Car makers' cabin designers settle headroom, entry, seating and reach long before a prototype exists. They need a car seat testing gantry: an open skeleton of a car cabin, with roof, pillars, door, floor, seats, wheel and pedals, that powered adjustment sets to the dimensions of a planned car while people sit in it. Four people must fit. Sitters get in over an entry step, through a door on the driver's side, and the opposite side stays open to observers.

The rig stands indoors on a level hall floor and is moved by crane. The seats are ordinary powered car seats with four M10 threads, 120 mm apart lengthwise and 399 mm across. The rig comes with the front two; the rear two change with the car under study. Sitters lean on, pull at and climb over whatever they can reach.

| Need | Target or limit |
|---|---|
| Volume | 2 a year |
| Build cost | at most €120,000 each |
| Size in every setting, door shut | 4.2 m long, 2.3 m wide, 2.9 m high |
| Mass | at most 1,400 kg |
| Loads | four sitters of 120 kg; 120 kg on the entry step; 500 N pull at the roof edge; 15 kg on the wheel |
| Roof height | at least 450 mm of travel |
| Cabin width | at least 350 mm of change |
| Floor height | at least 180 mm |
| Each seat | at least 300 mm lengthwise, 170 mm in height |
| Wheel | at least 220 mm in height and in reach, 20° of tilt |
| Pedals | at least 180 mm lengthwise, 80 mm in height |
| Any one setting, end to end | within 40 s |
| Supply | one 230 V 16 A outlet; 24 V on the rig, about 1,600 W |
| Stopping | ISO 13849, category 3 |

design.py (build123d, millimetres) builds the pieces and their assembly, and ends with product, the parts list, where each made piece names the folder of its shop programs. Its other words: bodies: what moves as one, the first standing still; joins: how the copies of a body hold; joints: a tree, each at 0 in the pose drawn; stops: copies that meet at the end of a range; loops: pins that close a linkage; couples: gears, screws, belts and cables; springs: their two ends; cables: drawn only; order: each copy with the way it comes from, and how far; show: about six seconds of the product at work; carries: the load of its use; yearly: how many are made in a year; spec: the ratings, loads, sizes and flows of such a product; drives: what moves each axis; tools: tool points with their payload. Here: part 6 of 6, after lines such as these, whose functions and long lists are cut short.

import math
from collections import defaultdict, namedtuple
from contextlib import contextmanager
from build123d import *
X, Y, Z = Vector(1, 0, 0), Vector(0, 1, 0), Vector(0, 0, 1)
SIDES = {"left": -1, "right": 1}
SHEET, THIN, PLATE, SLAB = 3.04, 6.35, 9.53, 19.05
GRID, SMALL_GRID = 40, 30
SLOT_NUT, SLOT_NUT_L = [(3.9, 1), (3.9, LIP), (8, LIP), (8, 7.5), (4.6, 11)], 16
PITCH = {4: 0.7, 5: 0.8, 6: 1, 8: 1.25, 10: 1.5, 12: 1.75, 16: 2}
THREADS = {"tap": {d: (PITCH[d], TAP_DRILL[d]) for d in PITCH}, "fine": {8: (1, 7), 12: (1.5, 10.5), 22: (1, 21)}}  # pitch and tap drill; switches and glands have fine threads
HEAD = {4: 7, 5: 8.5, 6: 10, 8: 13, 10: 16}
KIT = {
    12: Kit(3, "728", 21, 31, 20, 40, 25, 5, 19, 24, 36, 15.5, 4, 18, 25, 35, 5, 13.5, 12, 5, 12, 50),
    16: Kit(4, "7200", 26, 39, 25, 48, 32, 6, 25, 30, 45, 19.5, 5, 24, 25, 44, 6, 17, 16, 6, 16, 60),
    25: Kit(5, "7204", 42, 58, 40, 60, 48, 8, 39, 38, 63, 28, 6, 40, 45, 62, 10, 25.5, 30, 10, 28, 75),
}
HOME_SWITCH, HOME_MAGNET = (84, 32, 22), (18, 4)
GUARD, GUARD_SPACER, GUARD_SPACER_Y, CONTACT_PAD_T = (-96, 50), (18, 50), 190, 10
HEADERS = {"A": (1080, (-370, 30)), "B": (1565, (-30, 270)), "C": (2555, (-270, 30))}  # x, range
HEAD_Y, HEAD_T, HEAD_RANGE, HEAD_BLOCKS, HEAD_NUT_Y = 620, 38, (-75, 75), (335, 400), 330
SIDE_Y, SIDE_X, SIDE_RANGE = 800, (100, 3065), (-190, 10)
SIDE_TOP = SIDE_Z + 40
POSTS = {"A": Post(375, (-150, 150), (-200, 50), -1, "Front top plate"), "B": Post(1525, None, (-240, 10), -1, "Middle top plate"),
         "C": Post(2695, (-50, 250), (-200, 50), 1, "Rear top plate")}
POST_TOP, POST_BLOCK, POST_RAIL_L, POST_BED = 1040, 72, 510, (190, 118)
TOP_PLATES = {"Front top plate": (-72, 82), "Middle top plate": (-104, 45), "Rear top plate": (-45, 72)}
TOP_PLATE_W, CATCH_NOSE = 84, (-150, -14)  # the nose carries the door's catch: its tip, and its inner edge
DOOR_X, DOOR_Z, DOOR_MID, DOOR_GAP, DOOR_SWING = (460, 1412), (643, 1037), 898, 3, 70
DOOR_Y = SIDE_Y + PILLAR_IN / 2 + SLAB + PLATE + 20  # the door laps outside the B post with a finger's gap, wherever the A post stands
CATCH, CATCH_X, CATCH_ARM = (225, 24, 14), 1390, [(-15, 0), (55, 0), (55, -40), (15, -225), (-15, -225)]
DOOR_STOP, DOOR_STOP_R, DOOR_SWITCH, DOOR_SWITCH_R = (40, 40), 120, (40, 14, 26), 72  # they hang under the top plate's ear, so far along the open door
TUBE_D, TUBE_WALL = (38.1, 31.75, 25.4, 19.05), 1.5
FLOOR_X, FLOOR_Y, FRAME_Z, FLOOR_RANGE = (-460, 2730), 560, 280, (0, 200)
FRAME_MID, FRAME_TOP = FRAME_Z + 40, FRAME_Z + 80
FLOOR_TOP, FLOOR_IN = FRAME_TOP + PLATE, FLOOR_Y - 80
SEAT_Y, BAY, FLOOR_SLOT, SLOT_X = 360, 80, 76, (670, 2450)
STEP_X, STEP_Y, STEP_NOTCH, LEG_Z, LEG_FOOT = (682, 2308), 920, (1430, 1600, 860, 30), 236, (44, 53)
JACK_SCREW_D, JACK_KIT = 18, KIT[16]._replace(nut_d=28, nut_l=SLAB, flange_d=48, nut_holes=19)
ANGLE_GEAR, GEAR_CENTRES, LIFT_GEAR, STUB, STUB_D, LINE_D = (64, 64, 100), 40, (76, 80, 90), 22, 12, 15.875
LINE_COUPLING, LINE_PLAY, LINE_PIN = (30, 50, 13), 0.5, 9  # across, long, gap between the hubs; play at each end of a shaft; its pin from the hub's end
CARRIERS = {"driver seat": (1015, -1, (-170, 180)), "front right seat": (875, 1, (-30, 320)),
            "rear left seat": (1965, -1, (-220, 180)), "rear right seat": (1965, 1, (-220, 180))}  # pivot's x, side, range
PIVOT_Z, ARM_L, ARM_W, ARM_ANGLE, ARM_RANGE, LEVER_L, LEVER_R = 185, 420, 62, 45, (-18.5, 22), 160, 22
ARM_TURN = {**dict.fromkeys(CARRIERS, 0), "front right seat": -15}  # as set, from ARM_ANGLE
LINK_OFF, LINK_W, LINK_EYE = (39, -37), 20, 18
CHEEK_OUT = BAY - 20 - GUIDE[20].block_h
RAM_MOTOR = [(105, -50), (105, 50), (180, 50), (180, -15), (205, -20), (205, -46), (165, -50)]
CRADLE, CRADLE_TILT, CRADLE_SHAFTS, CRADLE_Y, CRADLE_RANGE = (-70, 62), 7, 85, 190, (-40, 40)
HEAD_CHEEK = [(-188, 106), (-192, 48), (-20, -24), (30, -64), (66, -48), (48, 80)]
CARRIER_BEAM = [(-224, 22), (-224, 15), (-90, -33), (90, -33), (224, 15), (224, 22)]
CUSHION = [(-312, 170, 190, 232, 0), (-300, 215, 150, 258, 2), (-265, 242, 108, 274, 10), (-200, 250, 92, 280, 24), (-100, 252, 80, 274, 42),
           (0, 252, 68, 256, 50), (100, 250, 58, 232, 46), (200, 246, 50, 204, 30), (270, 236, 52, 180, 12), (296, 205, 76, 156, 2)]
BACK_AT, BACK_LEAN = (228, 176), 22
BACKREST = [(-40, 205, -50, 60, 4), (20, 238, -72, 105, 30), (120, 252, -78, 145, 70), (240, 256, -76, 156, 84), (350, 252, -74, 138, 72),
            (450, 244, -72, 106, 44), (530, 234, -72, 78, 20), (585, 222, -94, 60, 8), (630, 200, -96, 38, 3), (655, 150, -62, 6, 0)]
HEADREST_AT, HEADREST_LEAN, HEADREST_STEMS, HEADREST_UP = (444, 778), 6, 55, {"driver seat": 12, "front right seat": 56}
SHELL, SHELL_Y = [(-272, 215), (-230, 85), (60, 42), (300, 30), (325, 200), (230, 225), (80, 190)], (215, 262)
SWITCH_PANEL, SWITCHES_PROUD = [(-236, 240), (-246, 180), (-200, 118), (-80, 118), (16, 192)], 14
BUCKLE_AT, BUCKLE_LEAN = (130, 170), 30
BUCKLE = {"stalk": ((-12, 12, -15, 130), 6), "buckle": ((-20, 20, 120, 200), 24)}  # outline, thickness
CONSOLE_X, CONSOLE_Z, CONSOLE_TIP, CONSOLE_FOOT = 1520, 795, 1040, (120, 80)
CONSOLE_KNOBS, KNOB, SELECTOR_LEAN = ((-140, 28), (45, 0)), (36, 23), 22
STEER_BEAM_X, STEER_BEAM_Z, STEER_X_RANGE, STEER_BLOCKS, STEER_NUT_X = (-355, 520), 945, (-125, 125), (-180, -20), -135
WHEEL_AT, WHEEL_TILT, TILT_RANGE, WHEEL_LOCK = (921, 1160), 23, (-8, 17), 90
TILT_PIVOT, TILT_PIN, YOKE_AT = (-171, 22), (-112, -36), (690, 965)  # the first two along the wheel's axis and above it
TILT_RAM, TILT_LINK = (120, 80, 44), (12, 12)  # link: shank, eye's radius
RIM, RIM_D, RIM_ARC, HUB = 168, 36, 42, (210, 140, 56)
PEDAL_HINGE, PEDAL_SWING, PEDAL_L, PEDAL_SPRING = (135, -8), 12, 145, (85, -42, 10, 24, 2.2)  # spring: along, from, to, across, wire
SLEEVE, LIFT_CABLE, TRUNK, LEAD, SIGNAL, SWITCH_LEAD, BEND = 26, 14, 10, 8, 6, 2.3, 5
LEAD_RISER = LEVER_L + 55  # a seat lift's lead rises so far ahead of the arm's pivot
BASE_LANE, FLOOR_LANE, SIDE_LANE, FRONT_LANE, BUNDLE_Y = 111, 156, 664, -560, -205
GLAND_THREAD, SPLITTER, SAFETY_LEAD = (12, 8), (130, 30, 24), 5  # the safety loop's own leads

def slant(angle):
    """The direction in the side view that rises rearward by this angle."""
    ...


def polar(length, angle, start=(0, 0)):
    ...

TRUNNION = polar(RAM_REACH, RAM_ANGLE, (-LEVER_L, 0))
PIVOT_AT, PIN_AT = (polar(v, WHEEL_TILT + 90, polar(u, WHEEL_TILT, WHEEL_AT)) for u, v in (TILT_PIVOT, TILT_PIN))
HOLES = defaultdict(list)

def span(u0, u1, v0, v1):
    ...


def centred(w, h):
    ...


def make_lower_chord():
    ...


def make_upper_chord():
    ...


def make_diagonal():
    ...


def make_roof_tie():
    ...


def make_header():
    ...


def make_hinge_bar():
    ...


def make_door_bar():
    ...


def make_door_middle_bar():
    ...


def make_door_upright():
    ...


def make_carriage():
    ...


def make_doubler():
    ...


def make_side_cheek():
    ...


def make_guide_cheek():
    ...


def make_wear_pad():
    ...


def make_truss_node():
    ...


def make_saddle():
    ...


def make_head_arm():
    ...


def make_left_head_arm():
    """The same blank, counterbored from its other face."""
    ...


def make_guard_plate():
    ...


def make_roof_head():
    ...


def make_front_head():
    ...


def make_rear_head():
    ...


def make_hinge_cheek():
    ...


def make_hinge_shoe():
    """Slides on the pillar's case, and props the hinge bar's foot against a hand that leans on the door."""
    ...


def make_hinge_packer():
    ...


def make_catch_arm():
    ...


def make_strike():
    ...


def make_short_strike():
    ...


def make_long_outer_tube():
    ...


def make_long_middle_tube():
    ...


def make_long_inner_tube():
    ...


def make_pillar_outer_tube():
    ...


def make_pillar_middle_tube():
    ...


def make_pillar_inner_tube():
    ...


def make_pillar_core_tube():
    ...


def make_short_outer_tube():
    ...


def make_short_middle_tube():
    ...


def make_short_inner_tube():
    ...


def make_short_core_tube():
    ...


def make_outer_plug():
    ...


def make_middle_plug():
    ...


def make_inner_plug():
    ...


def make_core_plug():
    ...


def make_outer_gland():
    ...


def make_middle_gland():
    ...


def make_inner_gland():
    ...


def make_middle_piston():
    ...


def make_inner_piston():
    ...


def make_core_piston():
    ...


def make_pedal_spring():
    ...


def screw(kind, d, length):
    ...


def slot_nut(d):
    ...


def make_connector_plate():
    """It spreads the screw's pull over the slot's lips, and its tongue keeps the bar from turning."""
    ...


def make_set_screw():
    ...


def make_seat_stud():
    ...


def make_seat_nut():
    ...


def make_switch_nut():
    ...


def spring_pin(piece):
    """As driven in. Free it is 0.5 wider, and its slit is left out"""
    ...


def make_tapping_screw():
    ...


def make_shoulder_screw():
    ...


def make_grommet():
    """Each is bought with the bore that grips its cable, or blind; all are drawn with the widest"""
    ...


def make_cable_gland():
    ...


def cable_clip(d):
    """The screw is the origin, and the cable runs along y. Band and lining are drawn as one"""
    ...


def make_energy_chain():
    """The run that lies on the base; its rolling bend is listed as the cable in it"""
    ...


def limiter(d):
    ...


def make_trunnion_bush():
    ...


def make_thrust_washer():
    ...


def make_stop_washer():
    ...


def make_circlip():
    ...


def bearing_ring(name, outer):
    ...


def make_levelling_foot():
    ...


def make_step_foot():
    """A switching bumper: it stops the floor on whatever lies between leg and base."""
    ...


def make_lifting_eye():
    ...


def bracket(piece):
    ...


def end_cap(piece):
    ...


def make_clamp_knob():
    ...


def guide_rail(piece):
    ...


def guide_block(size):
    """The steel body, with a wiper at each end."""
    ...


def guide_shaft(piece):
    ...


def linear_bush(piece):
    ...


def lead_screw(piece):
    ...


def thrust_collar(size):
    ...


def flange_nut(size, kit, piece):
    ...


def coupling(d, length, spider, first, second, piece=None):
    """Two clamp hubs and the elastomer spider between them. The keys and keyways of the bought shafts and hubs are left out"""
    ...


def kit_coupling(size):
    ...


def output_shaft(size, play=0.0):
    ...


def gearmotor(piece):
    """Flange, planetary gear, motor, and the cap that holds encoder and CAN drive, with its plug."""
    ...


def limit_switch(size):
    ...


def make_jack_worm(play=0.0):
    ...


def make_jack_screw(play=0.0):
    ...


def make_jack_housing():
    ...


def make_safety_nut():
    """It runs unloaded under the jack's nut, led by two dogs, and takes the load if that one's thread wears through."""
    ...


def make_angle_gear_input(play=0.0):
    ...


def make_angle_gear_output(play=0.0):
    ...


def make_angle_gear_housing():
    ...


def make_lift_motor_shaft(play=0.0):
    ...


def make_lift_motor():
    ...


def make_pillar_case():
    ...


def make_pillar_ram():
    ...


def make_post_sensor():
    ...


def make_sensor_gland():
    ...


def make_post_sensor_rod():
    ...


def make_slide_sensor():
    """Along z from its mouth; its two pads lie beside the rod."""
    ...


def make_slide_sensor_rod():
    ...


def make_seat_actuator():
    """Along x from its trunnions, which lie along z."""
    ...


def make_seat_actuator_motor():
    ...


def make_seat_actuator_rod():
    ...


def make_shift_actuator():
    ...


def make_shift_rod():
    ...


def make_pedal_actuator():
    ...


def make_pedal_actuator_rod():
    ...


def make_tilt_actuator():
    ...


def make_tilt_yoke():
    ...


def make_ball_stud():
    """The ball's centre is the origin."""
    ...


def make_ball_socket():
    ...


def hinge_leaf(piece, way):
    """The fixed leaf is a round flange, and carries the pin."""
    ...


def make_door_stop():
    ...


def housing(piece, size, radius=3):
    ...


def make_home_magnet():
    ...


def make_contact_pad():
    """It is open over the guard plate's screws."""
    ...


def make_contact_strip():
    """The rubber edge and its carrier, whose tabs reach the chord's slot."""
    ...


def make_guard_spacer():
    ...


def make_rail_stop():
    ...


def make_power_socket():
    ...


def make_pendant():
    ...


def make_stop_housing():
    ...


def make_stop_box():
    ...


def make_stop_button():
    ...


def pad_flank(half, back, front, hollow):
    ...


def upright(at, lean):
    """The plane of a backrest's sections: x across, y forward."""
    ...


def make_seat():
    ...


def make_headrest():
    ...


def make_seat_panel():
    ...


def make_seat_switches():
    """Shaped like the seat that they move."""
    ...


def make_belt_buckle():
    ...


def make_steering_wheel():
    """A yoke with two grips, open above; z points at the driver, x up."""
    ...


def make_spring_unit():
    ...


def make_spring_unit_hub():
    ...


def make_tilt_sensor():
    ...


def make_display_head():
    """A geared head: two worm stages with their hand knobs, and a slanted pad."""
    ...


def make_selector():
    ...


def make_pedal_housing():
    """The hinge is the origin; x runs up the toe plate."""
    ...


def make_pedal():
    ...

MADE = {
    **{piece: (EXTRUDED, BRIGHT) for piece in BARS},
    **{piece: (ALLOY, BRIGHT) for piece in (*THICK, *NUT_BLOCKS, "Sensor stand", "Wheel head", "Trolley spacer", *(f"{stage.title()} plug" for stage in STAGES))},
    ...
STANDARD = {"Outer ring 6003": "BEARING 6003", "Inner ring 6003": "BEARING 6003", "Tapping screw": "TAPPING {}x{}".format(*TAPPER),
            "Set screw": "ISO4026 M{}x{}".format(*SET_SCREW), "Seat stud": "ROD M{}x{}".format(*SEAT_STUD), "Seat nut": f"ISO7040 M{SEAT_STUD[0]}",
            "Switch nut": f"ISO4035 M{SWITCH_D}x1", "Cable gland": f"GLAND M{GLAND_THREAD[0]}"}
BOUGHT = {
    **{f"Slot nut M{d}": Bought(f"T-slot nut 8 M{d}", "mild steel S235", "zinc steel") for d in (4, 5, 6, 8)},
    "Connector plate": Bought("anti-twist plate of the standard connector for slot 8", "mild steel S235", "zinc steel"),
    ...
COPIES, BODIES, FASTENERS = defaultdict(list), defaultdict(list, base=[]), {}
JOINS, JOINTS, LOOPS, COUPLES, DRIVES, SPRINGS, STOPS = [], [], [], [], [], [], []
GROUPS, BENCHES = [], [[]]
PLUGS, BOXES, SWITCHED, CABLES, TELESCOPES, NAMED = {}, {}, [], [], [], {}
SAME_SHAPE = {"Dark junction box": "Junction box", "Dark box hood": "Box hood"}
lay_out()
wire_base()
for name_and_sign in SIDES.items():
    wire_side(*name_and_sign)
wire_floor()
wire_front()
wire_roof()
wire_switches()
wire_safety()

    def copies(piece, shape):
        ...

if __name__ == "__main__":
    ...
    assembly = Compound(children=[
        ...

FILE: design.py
        *copies("Lower chord", make_lower_chord()),  # Lower chord
        *copies("Roof tie", make_roof_tie()),  # Roof tie
        *copies("Truss node", make_truss_node()),  # Truss node
        *copies("Diagonal", make_diagonal()),  # Diagonal
        *copies("Upper chord", make_upper_chord()),  # Upper chord
        *copies("Header", make_header()),  # Header
        *copies("Saddle", make_saddle()),  # Saddle
        *copies("Left head arm", make_left_head_arm()),  # Left head arm
        *copies("Rear head", make_rear_head()),  # Rear head
        *copies("Head arm", make_head_arm()),  # Head arm
        *copies("Guard plate", make_guard_plate()),  # Guard plate
        *copies("Roof head", make_roof_head()),  # Roof head
        *copies("Front head", make_front_head()),  # Front head
        *copies("Carriage", make_carriage()),  # Carriage
        *copies("Side cheek", make_side_cheek()),  # Side cheek
        *copies("Guide cheek", make_guide_cheek()),  # Guide cheek
        *copies("Wear pad", make_wear_pad()),  # Wear pad
        *copies("Doubler", make_doubler()),  # Doubler
        *copies("Hinge packer", make_hinge_packer()),  # Hinge packer
        *copies("Hinge cheek", make_hinge_cheek()),  # Hinge cheek
        *copies("Hinge bar", make_hinge_bar()),  # Hinge bar
        *copies("Hinge shoe", make_hinge_shoe()),  # Hinge shoe
        *copies("Catch arm", make_catch_arm()),  # Catch arm
        *copies("Door middle bar", make_door_middle_bar()),  # Door middle bar
        *copies("Door upright", make_door_upright()),  # Door upright
        *copies("Door bar", make_door_bar()),  # Door bar
        *copies("Short strike", make_short_strike()),  # Short strike
        *copies("Strike", make_strike()),  # Strike
        *copies("Long inner tube", make_long_inner_tube()),  # Long inner tube
        *copies("Inner plug", make_inner_plug()),  # Inner plug
        *copies("Middle gland", make_middle_gland()),  # Middle gland
        *copies("Inner piston", make_inner_piston()),  # Inner piston
        *copies("Long middle tube", make_long_middle_tube()),  # Long middle tube
        *copies("Outer gland", make_outer_gland()),  # Outer gland
        *copies("Middle piston", make_middle_piston()),  # Middle piston
        *copies("Long outer tube", make_long_outer_tube()),  # Long outer tube
        *copies("Outer plug", make_outer_plug()),  # Outer plug
        *copies("Pillar core tube", make_pillar_core_tube()),  # Pillar core tube
        *copies("Core plug", make_core_plug()),  # Core plug
        *copies("Inner gland", make_inner_gland()),  # Inner gland
        *copies("Core piston", make_core_piston()),  # Core piston
        *copies("Pillar inner tube", make_pillar_inner_tube()),  # Pillar inner tube
        *copies("Pillar middle tube", make_pillar_middle_tube()),  # Pillar middle tube
        *copies("Pillar outer tube", make_pillar_outer_tube()),  # Pillar outer tube
        *copies("Short core tube", make_short_core_tube()),  # Short core tube
        *copies("Short inner tube", make_short_inner_tube()),  # Short inner tube
        *copies("Short middle tube", make_short_middle_tube()),  # Short middle tube
        *copies("Short outer tube", make_short_outer_tube()),  # Short outer tube
        *copies("Middle plug", make_middle_plug()),  # Middle plug
        *copies("Connector plate", make_connector_plate()),  # Connector plate
        *copies("Column bracket", bracket("Column bracket")),  # Column bracket
        *copies("Slot nut M8", slot_nut(8)),  # Slot nut M8
        *copies("Lifting eye", make_lifting_eye()),  # Lifting eye
        *copies("Levelling foot", make_levelling_foot()),  # Levelling foot
        *copies("Energy chain", make_energy_chain()),  # Energy chain
        *copies("Trunk clip", cable_clip(TRUNK)),  # Trunk clip
        *copies("Signal clip", cable_clip(SIGNAL)),  # Signal clip
        *copies("Slot nut M5", slot_nut(5)),  # Slot nut M5
        *copies("Column rail", guide_rail("Column rail")),  # Column rail
        *copies("Slot nut M6", slot_nut(6)),  # Slot nut M6
        *copies("Home magnet", make_home_magnet()),  # Home magnet
        *copies("Slot nut M4", slot_nut(4)),  # Slot nut M4
        *copies("Short spring pin", spring_pin("Short spring pin")),  # Short spring pin
        *copies("Lead screw 25x500", lead_screw("Lead screw 25x500")),  # Lead screw 25x500
        *copies("Flange nut 25", flange_nut(25, KIT[25], "Flange nut 25")),  # Flange nut 25
        *copies("Thrust collar 25", thrust_collar(25)),  # Thrust collar 25
        *copies("Outer ring 7204", bearing_ring("7204", True)),  # Outer ring 7204
        *copies("Inner ring 7204", bearing_ring("7204", False)),  # Inner ring 7204
        *copies("Limit switch 25", limit_switch(25)),  # Limit switch 25
        *copies("Switch nut", make_switch_nut()),  # Switch nut
        *copies("Coupling 25", kit_coupling(25)),  # Coupling 25
        *copies("Brake gearmotor", gearmotor("Brake gearmotor")),  # Brake gearmotor
        *copies("Motor shaft 25", output_shaft(25)),  # Motor shaft 25
        *copies("Limiter M6", limiter(6)),  # Limiter M6
        *copies("Grommet", make_grommet()),  # Grommet
        *copies("Tapping screw", make_tapping_screw()),  # Tapping screw
        *copies("Corner bracket", bracket("Corner bracket")),  # Corner bracket
        *copies("Pendant", make_pendant()),  # Pendant
        *copies("Stop housing", make_stop_housing()),  # Stop housing
        *copies("Stop button", make_stop_button()),  # Stop button
        *copies("Power socket", make_power_socket()),  # Power socket
        *copies("Side rail", guide_rail("Side rail")),  # Side rail
        *copies("Guide block 20", guide_block(20)),  # Guide block 20
        *copies("Lead screw 16x200", lead_screw("Lead screw 16x200")),  # Lead screw 16x200
        *copies("Flange nut 16", flange_nut(16, KIT[16], "Flange nut 16")),  # Flange nut 16
        *copies("Thrust collar 16", thrust_collar(16)),  # Thrust collar 16
        *copies("Outer ring 7200", bearing_ring("7200", True)),  # Outer ring 7200
        *copies("Inner ring 7200", bearing_ring("7200", False)),  # Inner ring 7200
        *copies("Limit switch 16", limit_switch(16)),  # Limit switch 16
        *copies("Coupling 16", kit_coupling(16)),  # Coupling 16
        *copies("Gearmotor 60 W", gearmotor("Gearmotor 60 W")),  # Gearmotor 60 W
        *copies("Motor shaft 16", output_shaft(16)),  # Motor shaft 16
        *copies("Post rail", guide_rail("Post rail")),  # Post rail
        *copies("Guide block 15", guide_block(15)),  # Guide block 15
        *copies("Lead screw 16x300", lead_screw("Lead screw 16x300")),  # Lead screw 16x300
        *copies("Pillar case", make_pillar_case()),  # Pillar case
        *copies("Pillar ram", make_pillar_ram()),  # Pillar ram
        *copies("Post sensor", make_post_sensor()),  # Post sensor
        *copies("Sensor gland", make_sensor_gland()),  # Sensor gland
        *copies("Post sensor rod", make_post_sensor_rod()),  # Post sensor rod
        *copies("Slide sensor", make_slide_sensor()),  # Slide sensor
        *copies("Slide sensor rod", make_slide_sensor_rod()),  # Slide sensor rod
        *copies("Lift motor", make_lift_motor()),  # Lift motor
        *copies("Lift motor shaft", make_lift_motor_shaft()),  # Lift motor shaft
        *copies("Line coupling", coupling(*LINE_COUPLING, STUB_D, LINE_D, "Line coupling")),  # Line coupling
        *copies("Long spring pin", spring_pin("Long spring pin")),  # Long spring pin
        *copies("Angle gear housing", make_angle_gear_housing()),  # Angle gear housing
        *copies("Angle gear input", make_angle_gear_input()),  # Angle gear input
        *copies("Angle gear output", make_angle_gear_output()),  # Angle gear output
        *copies("Jack nut", flange_nut(JACK_SCREW_D, JACK_KIT, "Jack nut")),  # Jack nut
        *copies("Jack housing", make_jack_housing()),  # Jack housing
        *copies("Jack worm", make_jack_worm()),  # Jack worm
        *copies("Jack screw", make_jack_screw()),  # Jack screw
        *copies("Safety nut", make_safety_nut()),  # Safety nut
        *copies("Floor guide shaft", guide_shaft("Floor guide shaft")),  # Floor guide shaft
        *copies("Set screw", make_set_screw()),  # Set screw
        *copies("Seat rail", guide_rail("Seat rail")),  # Seat rail
        *copies("Trunnion bush", make_trunnion_bush()),  # Trunnion bush
        *copies("Seat actuator", make_seat_actuator()),  # Seat actuator
        *copies("Seat actuator motor", make_seat_actuator_motor()),  # Seat actuator motor
        *copies("Seat actuator rod", make_seat_actuator_rod()),  # Seat actuator rod
        *copies("Circlip", make_circlip()),  # Circlip
        *copies("Shift actuator", make_shift_actuator()),  # Shift actuator
        *copies("Shift rod", make_shift_rod()),  # Shift rod
        *copies("Cradle plain bush", linear_bush("Cradle plain bush")),  # Cradle plain bush
        *copies("Cradle shaft", guide_shaft("Cradle shaft")),  # Cradle shaft
        *copies("Lead screw 16x350", lead_screw("Lead screw 16x350")),  # Lead screw 16x350
        *copies("Gearmotor 150 W", gearmotor("Gearmotor 150 W")),  # Gearmotor 150 W
        *copies("Seat motor shaft", output_shaft(16)),  # Seat motor shaft
        *copies("Lead screw 16x400", lead_screw("Lead screw 16x400")),  # Lead screw 16x400
        *copies("Short ball bush", linear_bush("Short ball bush")),  # Short ball bush
        *copies("Square end cap", end_cap("Square end cap")),  # Square end cap
        *copies("Step foot", make_step_foot()),  # Step foot
        *copies("Safety splitter", housing("Safety splitter", SPLITTER)),  # Safety splitter
        *copies("Stop washer", make_stop_washer()),  # Stop washer
        *copies("Pedal rail", guide_rail("Pedal rail")),  # Pedal rail
        *copies("Pedal lift rail", guide_rail("Pedal lift rail")),  # Pedal lift rail
        *copies("Lead screw 12x100", lead_screw("Lead screw 12x100")),  # Lead screw 12x100
        *copies("Flange nut 12", flange_nut(12, KIT[12], "Flange nut 12")),  # Flange nut 12
        *copies("Thrust collar 12", thrust_collar(12)),  # Thrust collar 12
        *copies("Outer ring 728", bearing_ring("728", True)),  # Outer ring 728
        *copies("Inner ring 728", bearing_ring("728", False)),  # Inner ring 728
        *copies("Limit switch 12", limit_switch(12)),  # Limit switch 12
        *copies("Coupling 12", kit_coupling(12)),  # Coupling 12
        *copies("Brake gearmotor 30 W", gearmotor("Brake gearmotor 30 W")),  # Brake gearmotor 30 W
        *copies("Pedal motor shaft", output_shaft(12)),  # Pedal motor shaft
        *copies("Pedal housing", make_pedal_housing()),  # Pedal housing
        *copies("Pedal", make_pedal()),  # Pedal
        *copies("Pedal spring", make_pedal_spring()),  # Pedal spring
        *copies("Pedal actuator", make_pedal_actuator()),  # Pedal actuator
        *copies("Pedal actuator rod", make_pedal_actuator_rod()),  # Pedal actuator rod
        *copies("Steering guide shaft", guide_shaft("Steering guide shaft")),  # Steering guide shaft
        *copies("Lead screw 16x250", lead_screw("Lead screw 16x250")),  # Lead screw 16x250
        *copies("Brake gearmotor 60 W", gearmotor("Brake gearmotor 60 W")),  # Brake gearmotor 60 W
        *copies("Steering motor shaft", output_shaft(16)),  # Steering motor shaft
        *copies("Platform rail", guide_rail("Platform rail")),  # Platform rail
        *copies("Guide block 25", guide_block(25)),  # Guide block 25
        *copies("Long ball bush", linear_bush("Long ball bush")),  # Long ball bush
        *copies("Steering rail", guide_rail("Steering rail")),  # Steering rail
        *copies("Limiter M8", limiter(8)),  # Limiter M8
        *copies("Display head", make_display_head()),  # Display head
        *copies("Tilt actuator", make_tilt_actuator()),  # Tilt actuator
        *copies("Tilt yoke", make_tilt_yoke()),  # Tilt yoke
        *copies("Outer ring 6003", bearing_ring("6003", True)),  # Outer ring 6003
        *copies("Inner ring 6003", bearing_ring("6003", False)),  # Inner ring 6003
        *copies("Spring unit", make_spring_unit()),  # Spring unit
        *copies("Spring unit hub", make_spring_unit_hub()),  # Spring unit hub
        *copies("Tilt sensor", make_tilt_sensor()),  # Tilt sensor
        *copies("Steering wheel", make_steering_wheel()),  # Steering wheel
        *copies("Thrust washer", make_thrust_washer()),  # Thrust washer
        *copies("Shoulder screw", make_shoulder_screw()),  # Shoulder screw
        *copies("Seat", make_seat()),  # Seat
        *copies("Headrest", make_headrest()),  # Headrest
        *copies("Seat panel", make_seat_panel()),  # Seat panel
        *copies("Seat switches", make_seat_switches()),  # Seat switches
        *copies("Belt buckle", make_belt_buckle()),  # Belt buckle
        *copies("Seat stud", make_seat_stud()),  # Seat stud
        *copies("Seat nut", make_seat_nut()),  # Seat nut
        *copies("Column end cap", end_cap("Column end cap")),  # Column end cap
        *copies("End cap 40", end_cap("End cap 40")),  # End cap 40
        *copies("Clamp knob", make_clamp_knob()),  # Clamp knob
        *copies("Selector", make_selector()),  # Selector
        *copies("Stop box", make_stop_box()),  # Stop box
        *copies("Cable gland", make_cable_gland()),  # Cable gland
        *copies("Roof rail", guide_rail("Roof rail")),  # Roof rail
        *copies("End cap 80", end_cap("End cap 80")),  # End cap 80
        *copies("Lead screw 12x300", lead_screw("Lead screw 12x300")),  # Lead screw 12x300
        *copies("Gearmotor 30 W", gearmotor("Gearmotor 30 W")),  # Gearmotor 30 W
        *copies("Motor shaft 12", output_shaft(12)),  # Motor shaft 12
        *copies("Head rail", guide_rail("Head rail")),  # Head rail
        *copies("Lead screw 12x150", lead_screw("Lead screw 12x150")),  # Lead screw 12x150
        *copies("Guard spacer", make_guard_spacer()),  # Guard spacer
        *copies("Contact pad", make_contact_pad()),  # Contact pad
        *copies("Lead screw 12x400", lead_screw("Lead screw 12x400")),  # Lead screw 12x400
        *copies("Rail stop", make_rail_stop()),  # Rail stop
        *copies("Contact strip", make_contact_strip()),  # Contact strip
        *copies("Home switch", housing("Home switch", HOME_SWITCH)),  # Home switch
        *copies("Magnetic catch", housing("Magnetic catch", CATCH)),  # Magnetic catch
        *copies("Fixed leaf", hinge_leaf("Fixed leaf", -1)),  # Fixed leaf
        *copies("Door leaf", hinge_leaf("Door leaf", 1)),  # Door leaf
        *copies("Door stop", make_door_stop()),  # Door stop
        *copies("Door switch", housing("Door switch", DOOR_SWITCH)),  # Door switch
        *copies("Ball stud", make_ball_stud()),  # Ball stud
        *copies("Ball socket", make_ball_socket()),  # Ball socket
        *copies("Button screw M5x14", screw("Button screw", 5, 14)),  # Button screw M5x14
        *copies("Button screw M6x14", screw("Button screw", 6, 14)),  # Button screw M6x14
        *copies("Button screw M6x40", screw("Button screw", 6, 40)),  # Button screw M6x40
        *copies("Button screw M8x16", screw("Button screw", 8, 16)),  # Button screw M8x16
        *copies("Button screw M8x20", screw("Button screw", 8, 20)),  # Button screw M8x20
        *copies("Button screw M8x25", screw("Button screw", 8, 25)),  # Button screw M8x25
        *copies("Flush screw M4x12", screw("Flush screw", 4, 12)),  # Flush screw M4x12
        *copies("Flush screw M4x16", screw("Flush screw", 4, 16)),  # Flush screw M4x16
        *copies("Flush screw M5x12", screw("Flush screw", 5, 12)),  # Flush screw M5x12
        *copies("Flush screw M5x14", screw("Flush screw", 5, 14)),  # Flush screw M5x14
        *copies("Flush screw M5x16", screw("Flush screw", 5, 16)),  # Flush screw M5x16
        *copies("Flush screw M5x20", screw("Flush screw", 5, 20)),  # Flush screw M5x20
        *copies("Flush screw M5x30", screw("Flush screw", 5, 30)),  # Flush screw M5x30
        *copies("Flush screw M6x14", screw("Flush screw", 6, 14)),  # Flush screw M6x14
        *copies("Flush screw M6x20", screw("Flush screw", 6, 20)),  # Flush screw M6x20
        *copies("Flush screw M6x25", screw("Flush screw", 6, 25)),  # Flush screw M6x25
        *copies("Flush screw M6x30", screw("Flush screw", 6, 30)),  # Flush screw M6x30
        *copies("Flush screw M8x20", screw("Flush screw", 8, 20)),  # Flush screw M8x20
        *copies("Flush screw M8x25", screw("Flush screw", 8, 25)),  # Flush screw M8x25
        *copies("Flush screw M8x30", screw("Flush screw", 8, 30)),  # Flush screw M8x30
        *copies("Flush screw M8x35", screw("Flush screw", 8, 35)),  # Flush screw M8x35
        *copies("Flush screw M8x65", screw("Flush screw", 8, 65)),  # Flush screw M8x65
        *copies("Flush screw M10x25", screw("Flush screw", 10, 25)),  # Flush screw M10x25
        *copies("Screw M4x10", screw("Screw", 4, 10)),  # Screw M4x10
        *copies("Screw M4x12", screw("Screw", 4, 12)),  # Screw M4x12
        *copies("Screw M4x14", screw("Screw", 4, 14)),  # Screw M4x14
        *copies("Screw M4x16", screw("Screw", 4, 16)),  # Screw M4x16
        *copies("Screw M4x20", screw("Screw", 4, 20)),  # Screw M4x20
        *copies("Screw M4x25", screw("Screw", 4, 25)),  # Screw M4x25
        *copies("Screw M4x30", screw("Screw", 4, 30)),  # Screw M4x30
        *copies("Screw M4x35", screw("Screw", 4, 35)),  # Screw M4x35
        *copies("Screw M4x40", screw("Screw", 4, 40)),  # Screw M4x40
        *copies("Screw M5x14", screw("Screw", 5, 14)),  # Screw M5x14
        *copies("Screw M5x16", screw("Screw", 5, 16)),  # Screw M5x16
        *copies("Screw M5x20", screw("Screw", 5, 20)),  # Screw M5x20
        *copies("Screw M5x25", screw("Screw", 5, 25)),  # Screw M5x25
        *copies("Screw M5x30", screw("Screw", 5, 30)),  # Screw M5x30
        *copies("Screw M5x50", screw("Screw", 5, 50)),  # Screw M5x50
        *copies("Screw M6x10", screw("Screw", 6, 10)),  # Screw M6x10
        *copies("Screw M6x12", screw("Screw", 6, 12)),  # Screw M6x12
        *copies("Screw M6x16", screw("Screw", 6, 16)),  # Screw M6x16
        *copies("Screw M6x20", screw("Screw", 6, 20)),  # Screw M6x20
        *copies("Screw M6x25", screw("Screw", 6, 25)),  # Screw M6x25
        *copies("Screw M6x30", screw("Screw", 6, 30)),  # Screw M6x30
        *copies("Screw M6x45", screw("Screw", 6, 45)),  # Screw M6x45
        *copies("Screw M6x50", screw("Screw", 6, 50)),  # Screw M6x50
        *copies("Screw M6x60", screw("Screw", 6, 60)),  # Screw M6x60
        *copies("Screw M6x80", screw("Screw", 6, 80)),  # Screw M6x80
        *copies("Screw M6x110", screw("Screw", 6, 110)),  # Screw M6x110
        *copies("Screw M6x130", screw("Screw", 6, 130)),  # Screw M6x130
        *copies("Screw M8x12", screw("Screw", 8, 12)),  # Screw M8x12
        *copies("Screw M8x20", screw("Screw", 8, 20)),  # Screw M8x20
        *copies("Screw M8x25", screw("Screw", 8, 25)),  # Screw M8x25
        *copies("Screw M8x30", screw("Screw", 8, 30)),  # Screw M8x30
        *copies("Screw M8x35", screw("Screw", 8, 35)),  # Screw M8x35
        *copies("Screw M8x40", screw("Screw", 8, 40)),  # Screw M8x40
        *copies("Screw M8x45", screw("Screw", 8, 45)),  # Screw M8x45
        *copies("Screw M8x90", screw("Screw", 8, 90)),  # Screw M8x90
        *copies("Screw M10x35", screw("Screw", 10, 35)),  # Screw M10x35
        *copies("Screw M10x45", screw("Screw", 10, 45)),  # Screw M10x45
    ])


def threads(piece):
    found = [{"male": False, "d": h.d, "pitch": THREADS[h.kind][h.d][0], "from": h.at, "to": Vector(h.at) - Vector(h.out) * h.depth} for h in HOLES[piece] if h.kind in THREADS]
    if piece.startswith("Slot nut"):
        d = int(piece[-1])
        found.append({"male": False, "d": d, "pitch": PITCH[d], "from": [0, 0, -SLOT_NUT[0][1]], "to": [0, 0, -SLOT_NUT[-1][1]]})
    if BOUGHT[piece].stud:
        kind, d, start, end = BOUGHT[piece].stud
        found.append({"male": True, "d": d, "pitch": THREADS[kind][d][0], "from": [0, 0, start], "to": [0, 0, end]})
    return found


def described(piece):
    if piece in MADE:
        return {"folder": SAME_SHAPE.get(piece, piece).lower().replace(" ", "_"), "material": MADE[piece][0], "finish": MADE[piece][1]}
    if piece in FASTENERS:
        kind, d, length = FASTENERS[piece]
        standard = {"Screw": "ISO4762", "Button screw": "ISO7380", "Flush screw": "ISO10642"}[kind]
        return {"bought": f"{standard} M{d}x{length}", "finish": "blackened steel" if kind == "Screw" else "zinc steel"}
    if piece in STANDARD:
        return {"bought": STANDARD[piece]}
    part = BOUGHT[piece]
    more = {"grams": part.grams, "threads": threads(piece)}
    return {"bought": part.name, "material": part.material, "finish": part.finish, **{key: value for key, value in more.items() if value}}


def order():
    """Each group comes just before the steps that use it; a profile that carries nothing goes in by itself."""
    groups, done = {"@" + group["group"]: group for group in GROUPS}, []

    def resolved(steps):
        for one in steps:
            group = groups.get(one["put"][0])
            if group and len(group["steps"]) == 1:
                one["put"] = group["steps"][0]["put"]
            elif group:
                done.append({**group, "steps": list(resolved(group["steps"]))})
            yield one

    for one in resolved(BENCHES[0]):
        done.append(one)
    return done


PERSON_KG, ROOF_PULL = 120, 500

# The drives that the pillar rods tie together. Each holds its place while another runs, and the rods take up the change.
CABIN = ["roof", *(f"{letter} header" for letter in HEADERS),
         *(f"{side} {part}" for side in SIDES for part in ("side", "A slide", "C slide", *(f"{letter} {end}" for letter in POSTS for end in ("post", "head"))))]
# What the controller moves out of the way before an axis may run through its whole range; the door is opened by hand, and its switch reports that.
INTERLOCKS = {
    **dict.fromkeys(["left A slide", "left A post", "left B post"], {"door": DOOR_SWING}),
    **{f"{side} side": {f"{seat} shift": -SIDES[side] * CRADLE_RANGE[1], f"{seat} slide": CARRIERS[seat][2][0], f"{seat} lift": 8 - ARM_TURN[seat], f"{side} B head": HEAD_RANGE[1]}
       for side, seat in zip(SIDES, CARRIERS)},
    "floor": {"roof": FLOOR_RANGE[1]},
    "roof": {f"{seat} lift": ARM_RANGE[0] - ARM_TURN[seat] for seat in CARRIERS},
}
INTERLOCKS["left side"]["steering lift"] = 40  # keeps the steering column off the driver's knees
for one in JOINTS:
    if one["name"] in (*CABIN, *INTERLOCKS):
        one["after"] = {**{other: 0 for other in CABIN if other != one["name"]}, **INTERLOCKS.get(one["name"], {})}


# The controller checks these limits at every step of a move, from absolute encoders, so no axis runs blind to find its home.
ROD_MARGIN, BALL_TILT = 4, 48  # a rod's length from shut and from fully drawn; its angle from its studs
HEADROOM, CHEST_ROOM, SITTER = 880, 350, (300, 195)  # cushion to contact pad; wheel to backrest; backrest and cushion from the carrier's middle
BELT_RAKE = (-210, 10)  # the left A post's height over the B post's, within which the long strike lies on the catch
CLEAR, TOE_ROOM, THIGH_ROOM = 5, 50, 120  # between parts that different drives move; from the step up to the door; from the cushion's bolsters to the wheel and its column
GAP_WAYS = [X, Y, Z, -X, -Y, -Z, *(slant(turn) * u + Y * v for u, v in (polar(1, rise) for rise in range(-80, 90, 10)) for turn in range(0, 360, 10))]


def moved(body, setting):
    """How far a setting moves a body that only slides carry."""
    carrier = next((one for one in JOINTS if one["moves"] == body), None)
    return moved(carrier["on"], setting) + carrier["axis"] * setting[body] if carrier else Vector()


def apart(hulls, others, room=CLEAR):
    """A hull is the convex skin round a list of points. Two stand apart if a gap shows between them in some direction."""
    return all(any(min(map(way.dot, other)) - max(map(way.dot, hull)) >= room for way in GAP_WAYS) for hull in hulls for other in others)


def prism(at, points, width, lean=0):
    """The hull of an outline that is seen from the side."""
    along, up = slant(lean), slant(lean + 90)
    return [side + along * u + up * v for side in (at - Y * width / 2, at + Y * width / 2) for u, v in points]


def pad_hull(at, rows, plane):
    return [at + plane.origin + plane.x_dir * (s * u) + plane.y_dir * v + plane.z_dir * row[0] for row in rows for u, v in pad_flank(*row[1:]) for s in SIDES.values()]


def carrier_hulls(name, setting):
    x, s, _ = CARRIERS[name]
    turn, pivot = ARM_TURN[name] + setting[f"{name} lift"], Vector(x, s * SEAT_Y, PIVOT_Z) + moved(f"{name} slide", setting)
    top, trunnion = pivot + slant(ARM_ANGLE + turn) * ARM_L, pivot + X * TRUNNION[0] + Z * TRUNNION[1]
    centre = top + Vector(CRADLE[0], setting[f"{name} shift"], CRADLE[1])
    hulls = {"arm": prism(pivot, span(0, ARM_L, -ARM_W / 2, ARM_W / 2), SLAB, ARM_ANGLE + turn),
             "link": prism(pivot + X * LINK_OFF[0] + Z * LINK_OFF[1], span(0, ARM_L, -LINK_EYE, LINK_EYE), SLAB, ARM_ANGLE + turn),
             "lead": prism(pivot, span(-LEAD_RISER - LEAD, 0, FLOOR_LANE - PIVOT_Z, FRAME_TOP - PIVOT_Z), LEAD),
             "motor": prism(trunnion, RAM_MOTOR, 2 * CHEEK_OUT, X.get_angle(trunnion - pivot + slant(turn) * LEVER_L)),
             "head": prism(top, HEAD_CHEEK, 2 * CHEEK_OUT),
             "cradle": prism(centre, CARRIER_BEAM, 2 * (CRADLE_Y + SLAB + HEAD[10]), -CRADLE_TILT)}
    if name in HEADREST_UP:
        hulls.update(cushion=pad_hull(centre, CUSHION, Plane.YZ), backrest=pad_hull(centre, BACKREST, upright(BACK_AT, BACK_LEAN)),
                     shell=prism(centre, SHELL, 2 * SHELL_Y[1]), switches=prism(centre + Y * s * SHELL_Y[1], SWITCH_PANEL, 2 * SWITCHES_PROUD))
        for part, (size, t) in BUCKLE.items():
            hulls[part] = prism(centre + Vector(BUCKLE_AT[0], -s * (SHELL_Y[1] + 3), BUCKLE_AT[1]), span(*size), t, BUCKLE_LEAN)
    return hulls

def nothing_meets(setting):
    """Seats and carriers keep off each other and off all that stands round them. The door counts as shut, since a hand may shut it at any time."""
    at = lambda body, x=0, y=0, z=0: Vector(x, y, z) + moved(body, setting)
    rods = [[start + at(lower), end + at(upper)] for lower, upper, start, end, *_ in TELESCOPES]
    posts = [prism(at(f"{side} {letter} post", post.x, s * SIDE_Y), span(*TOP_PLATES[post.plate], SIDE_TOP, POST_TOP + PLATE), TOP_PLATE_W)
             for side, s in SIDES.items() for letter, post in POSTS.items()]
    door = prism(at("left A post", y=PLATE / 2 - DOOR_Y), span(*DOOR_X, *DOOR_Z), GRID + PLATE)
    catch = prism(at("left B post", y=-DOOR_Y, z=POST_TOP), span(POSTS["B"].x + CATCH_NOSE[0], POSTS["B"].x, -CATCH[0], PLATE), 2 * (DOOR_Y - SIDE_Y + CATCH_NOSE[1]))
    knobs = [prism(at("floor", CONSOLE_TIP + u, 0, CONSOLE_Z + v), [polar(KNOB[0] / 2, turn) for turn in range(0, 360, 30)], GRID + 2 * (PLATE + KNOB[1])) for u, v in CONSOLE_KNOBS]
    slot_ends = prism(at("floor"), span(SLOT_X[1], FLOOR_X[1], FRAME_TOP, FLOOR_TOP), 2 * FLOOR_Y)
    steps = prism(at("floor"), span(*STEP_X, FRAME_TOP, FLOOR_TOP), 2 * STEP_Y)
    ram = prism(at("steering slide", y=-SEAT_Y, z=YOKE_AT[1]), span(STEER_BEAM_X[1], PIVOT_AT[0], -TILT_RAM[2] / 2, TILT_RAM[2] / 2), TILT_RAM[1])
    wheel = prism(at("steering slide", PIVOT_AT[0], -SEAT_Y, PIVOT_AT[1]), [(u - TILT_PIVOT[0], v - TILT_PIVOT[1]) for u, v in centred(RIM_D, 2 * RIM + RIM_D)],
                  2 * RIM + RIM_D, WHEEL_TILT + setting["steering tilt"])
    carriers = {name: carrier_hulls(name, setting) for name in CARRIERS}
    around = [*posts, door, catch, *knobs, slot_ends]
    for hulls in carriers.values():
        if not (apart(hulls.values(), around) and apart(hulls.values(), rods, 2 * CLEAR + TUBE_D[0] / 2)):
            return False
        around += hulls.values()
    return apart([door], [steps], TOE_ROOM) and apart([carriers["driver seat"]["cushion"]], [ram, wheel], THIGH_ROOM)


def allowed(setting):
    for lower, upper, start, end, stud, shut, drawn in TELESCOPES:
        reach = end - start + moved(upper, setting) - moved(lower, setting)
        if not shut + ROD_MARGIN <= reach.length <= drawn - ROD_MARGIN or reach.get_angle(stud) > BALL_TILT:
            return False
    ceiling = NAMED["B header pad"].at(w=CONTACT_PAD_T).Z + setting["roof"]
    for seat in CARRIERS:
        lean = ARM_ANGLE + ARM_TURN[seat]
        centre = NAMED[seat][0] + moved(f"{seat} slide", setting) + (slant(lean + setting[f"{seat} lift"]) - slant(lean)) * ARM_L
        if ceiling - centre.Z - SITTER[1] < HEADROOM or seat == "driver seat" and centre.X + SITTER[0] - WHEEL_AT[0] - setting["steering slide"] < CHEST_ROOM:
            return False
    latched = setting["left A slide"] >= 0 or BELT_RAKE[0] <= setting["left A post"] - setting["left B post"] <= BELT_RAKE[1]
    return latched and nothing_meets(setting)


def layout(seconds, **settings):
    """A stored cabin layout. A setting goes to each drive whose name ends so; all others go to their place as drawn."""
    value = lambda name: next((v for key, v in settings.items() if name.endswith(key.replace("_", " "))), 0)
    setting = {one["joint"]: value(one["joint"]) for one in DRIVES}
    assert allowed(setting)
    return {"move": setting, "seconds": seconds}


OPEN, SHUT = ({"move": {"door": swing}, "seconds": 0.6} for swing in (DOOR_SWING, 0))
SHOW = [
    OPEN,
    layout(2.5, roof=330, floor=150, A_header=-250, B_header=60, A_slide=-80, C_slide=60, post=10, head=40, front_right_seat_lift=29, seat_lift=14,
           front_right_seat_slide=-10, seat_slide=-60, steering_lift=70, steering_slide=-70, steering_tilt=15, pedal_slide=40, pedal_lift=50),
    SHUT,
    {"move": {"wheel": 60, "accelerator": PEDAL_SWING - 1}, "seconds": 0.5},
    {"move": {"wheel": 0, "accelerator": 0, "brake pedal": PEDAL_SWING - 1}, "seconds": 0.5},
    {"move": {"brake pedal": 0, "door": DOOR_SWING}, "seconds": 0.6},
    layout(3, roof=-100, A_header=20, B_header=60, C_header=-150, A_slide=-40, post=-90, side=-30, head=-50, front_right_seat_lift=-2, seat_lift=-17,
           driver_seat_slide=80, front_right_seat_slide=-10, seat_slide=-60, seat_shift=15, steering_lift=-80, steering_slide=90, steering_tilt=-6, pedal_slide=-60),
    layout(1.5),
    SHUT,
]

product = {
    "name": "Variable vehicle ergonomics test bed",
    "yearly": 2,
    "pieces": {piece: described(piece) for piece in COPIES},
    "bodies": BODIES, "joins": JOINS, "joints": JOINTS, "loops": LOOPS, "couples": COUPLES, "springs": SPRINGS, "stops": STOPS, "drives": DRIVES,
    "tools": [*({"on": NAMED[name][1][0].name, "at": NAMED[name][0] + Z * 250, "payload_kg": PERSON_KG} for name in CARRIERS),
              {"on": "Steering wheel-1", "at": [WHEEL_AT[0], -SEAT_Y, WHEEL_AT[1]], "payload_kg": 15}],
    "carries": [*({"on": [beam.name for beam in NAMED[name][1]], "newtons": 10 * PERSON_KG} for name in CARRIERS),
                {"on": ["Left step-1"], "newtons": 10 * PERSON_KG}, {"on": [NAMED["left B head"].name], "newtons": ROOF_PULL}],
    # Supply: the free-standing cabinet (230 V 16 A in; safety controller, contactors, CAN master and a breaker for each rail inside) ends at the socket on the base's rear end.
    # Only isolated 24 V reaches the rig, so it has no protective earth.
    #   24 V 24 A drive rail -> base box -> a 15 A fused trunk to each of the roof, floor, front and two side boxes; the master ramps the axes to stay within it
    #     a 27 V 50 W brake chopper on this rail, in the cabinet behind the contactors, takes what the sinking roof and the braking motors feed back
    #   24 V 40 A lift rail -> the floor's 600 W motor and its brake, by a 6 mm2 cable of its own
    #   24 V 4 A logic rail -> every box -> encoders, drives' logic, position sensors, limit, home and door switches, pendant
    # Each motor and actuator has its CAN drive, absolute encoder and brake output in its cap, and one hybrid lead (both rails, enable line, CAN at 50 kbit/s) with a keyed plug:
    #   base box: roof, both side frames, pendant            side boxes: A and C slides, three posts, five position sensors
    #   floor box: four seat slides, four seat lifts, and through a 5 A port on each of these its seat shift and the seat's own motors
    #   front box: steering lift, slide and tilt, pedal slide and lift, two sensors            roof box: three headers, six heads
    # The front box takes its trunk at an outlet, so that all its cables leave downward.
    # Limit switches go to the inputs of their axis's drive, the home switch to the C header's, the door switch to the left A post's.
    # Wheel, pedals and selector give feel only, and have no leads.
    # Safety loop, ISO 13849 category 3: both stop buttons (pendant and console), the enabling button, three contact pads, two contact strips and four step feet
    # reach the safety controller on two test-pulsed channels, in leads that hold no supply core. It opens two force-guided DC contactors in series in both power rails,
    # and starts again only when both mirror contacts have read back open. They close after a precharge resistor has filled the boards' capacitors.
    # The boards switch nothing. Without the power rails no motor turns and every brake is shut. After a trip, a key switch allows only the moves that free the sitter.
    "cables": CABLES,
    "order": order(),
    "show": SHOW,
    "spec": {"grams": 1100000, "volts": 24, "watts": 1600},
}
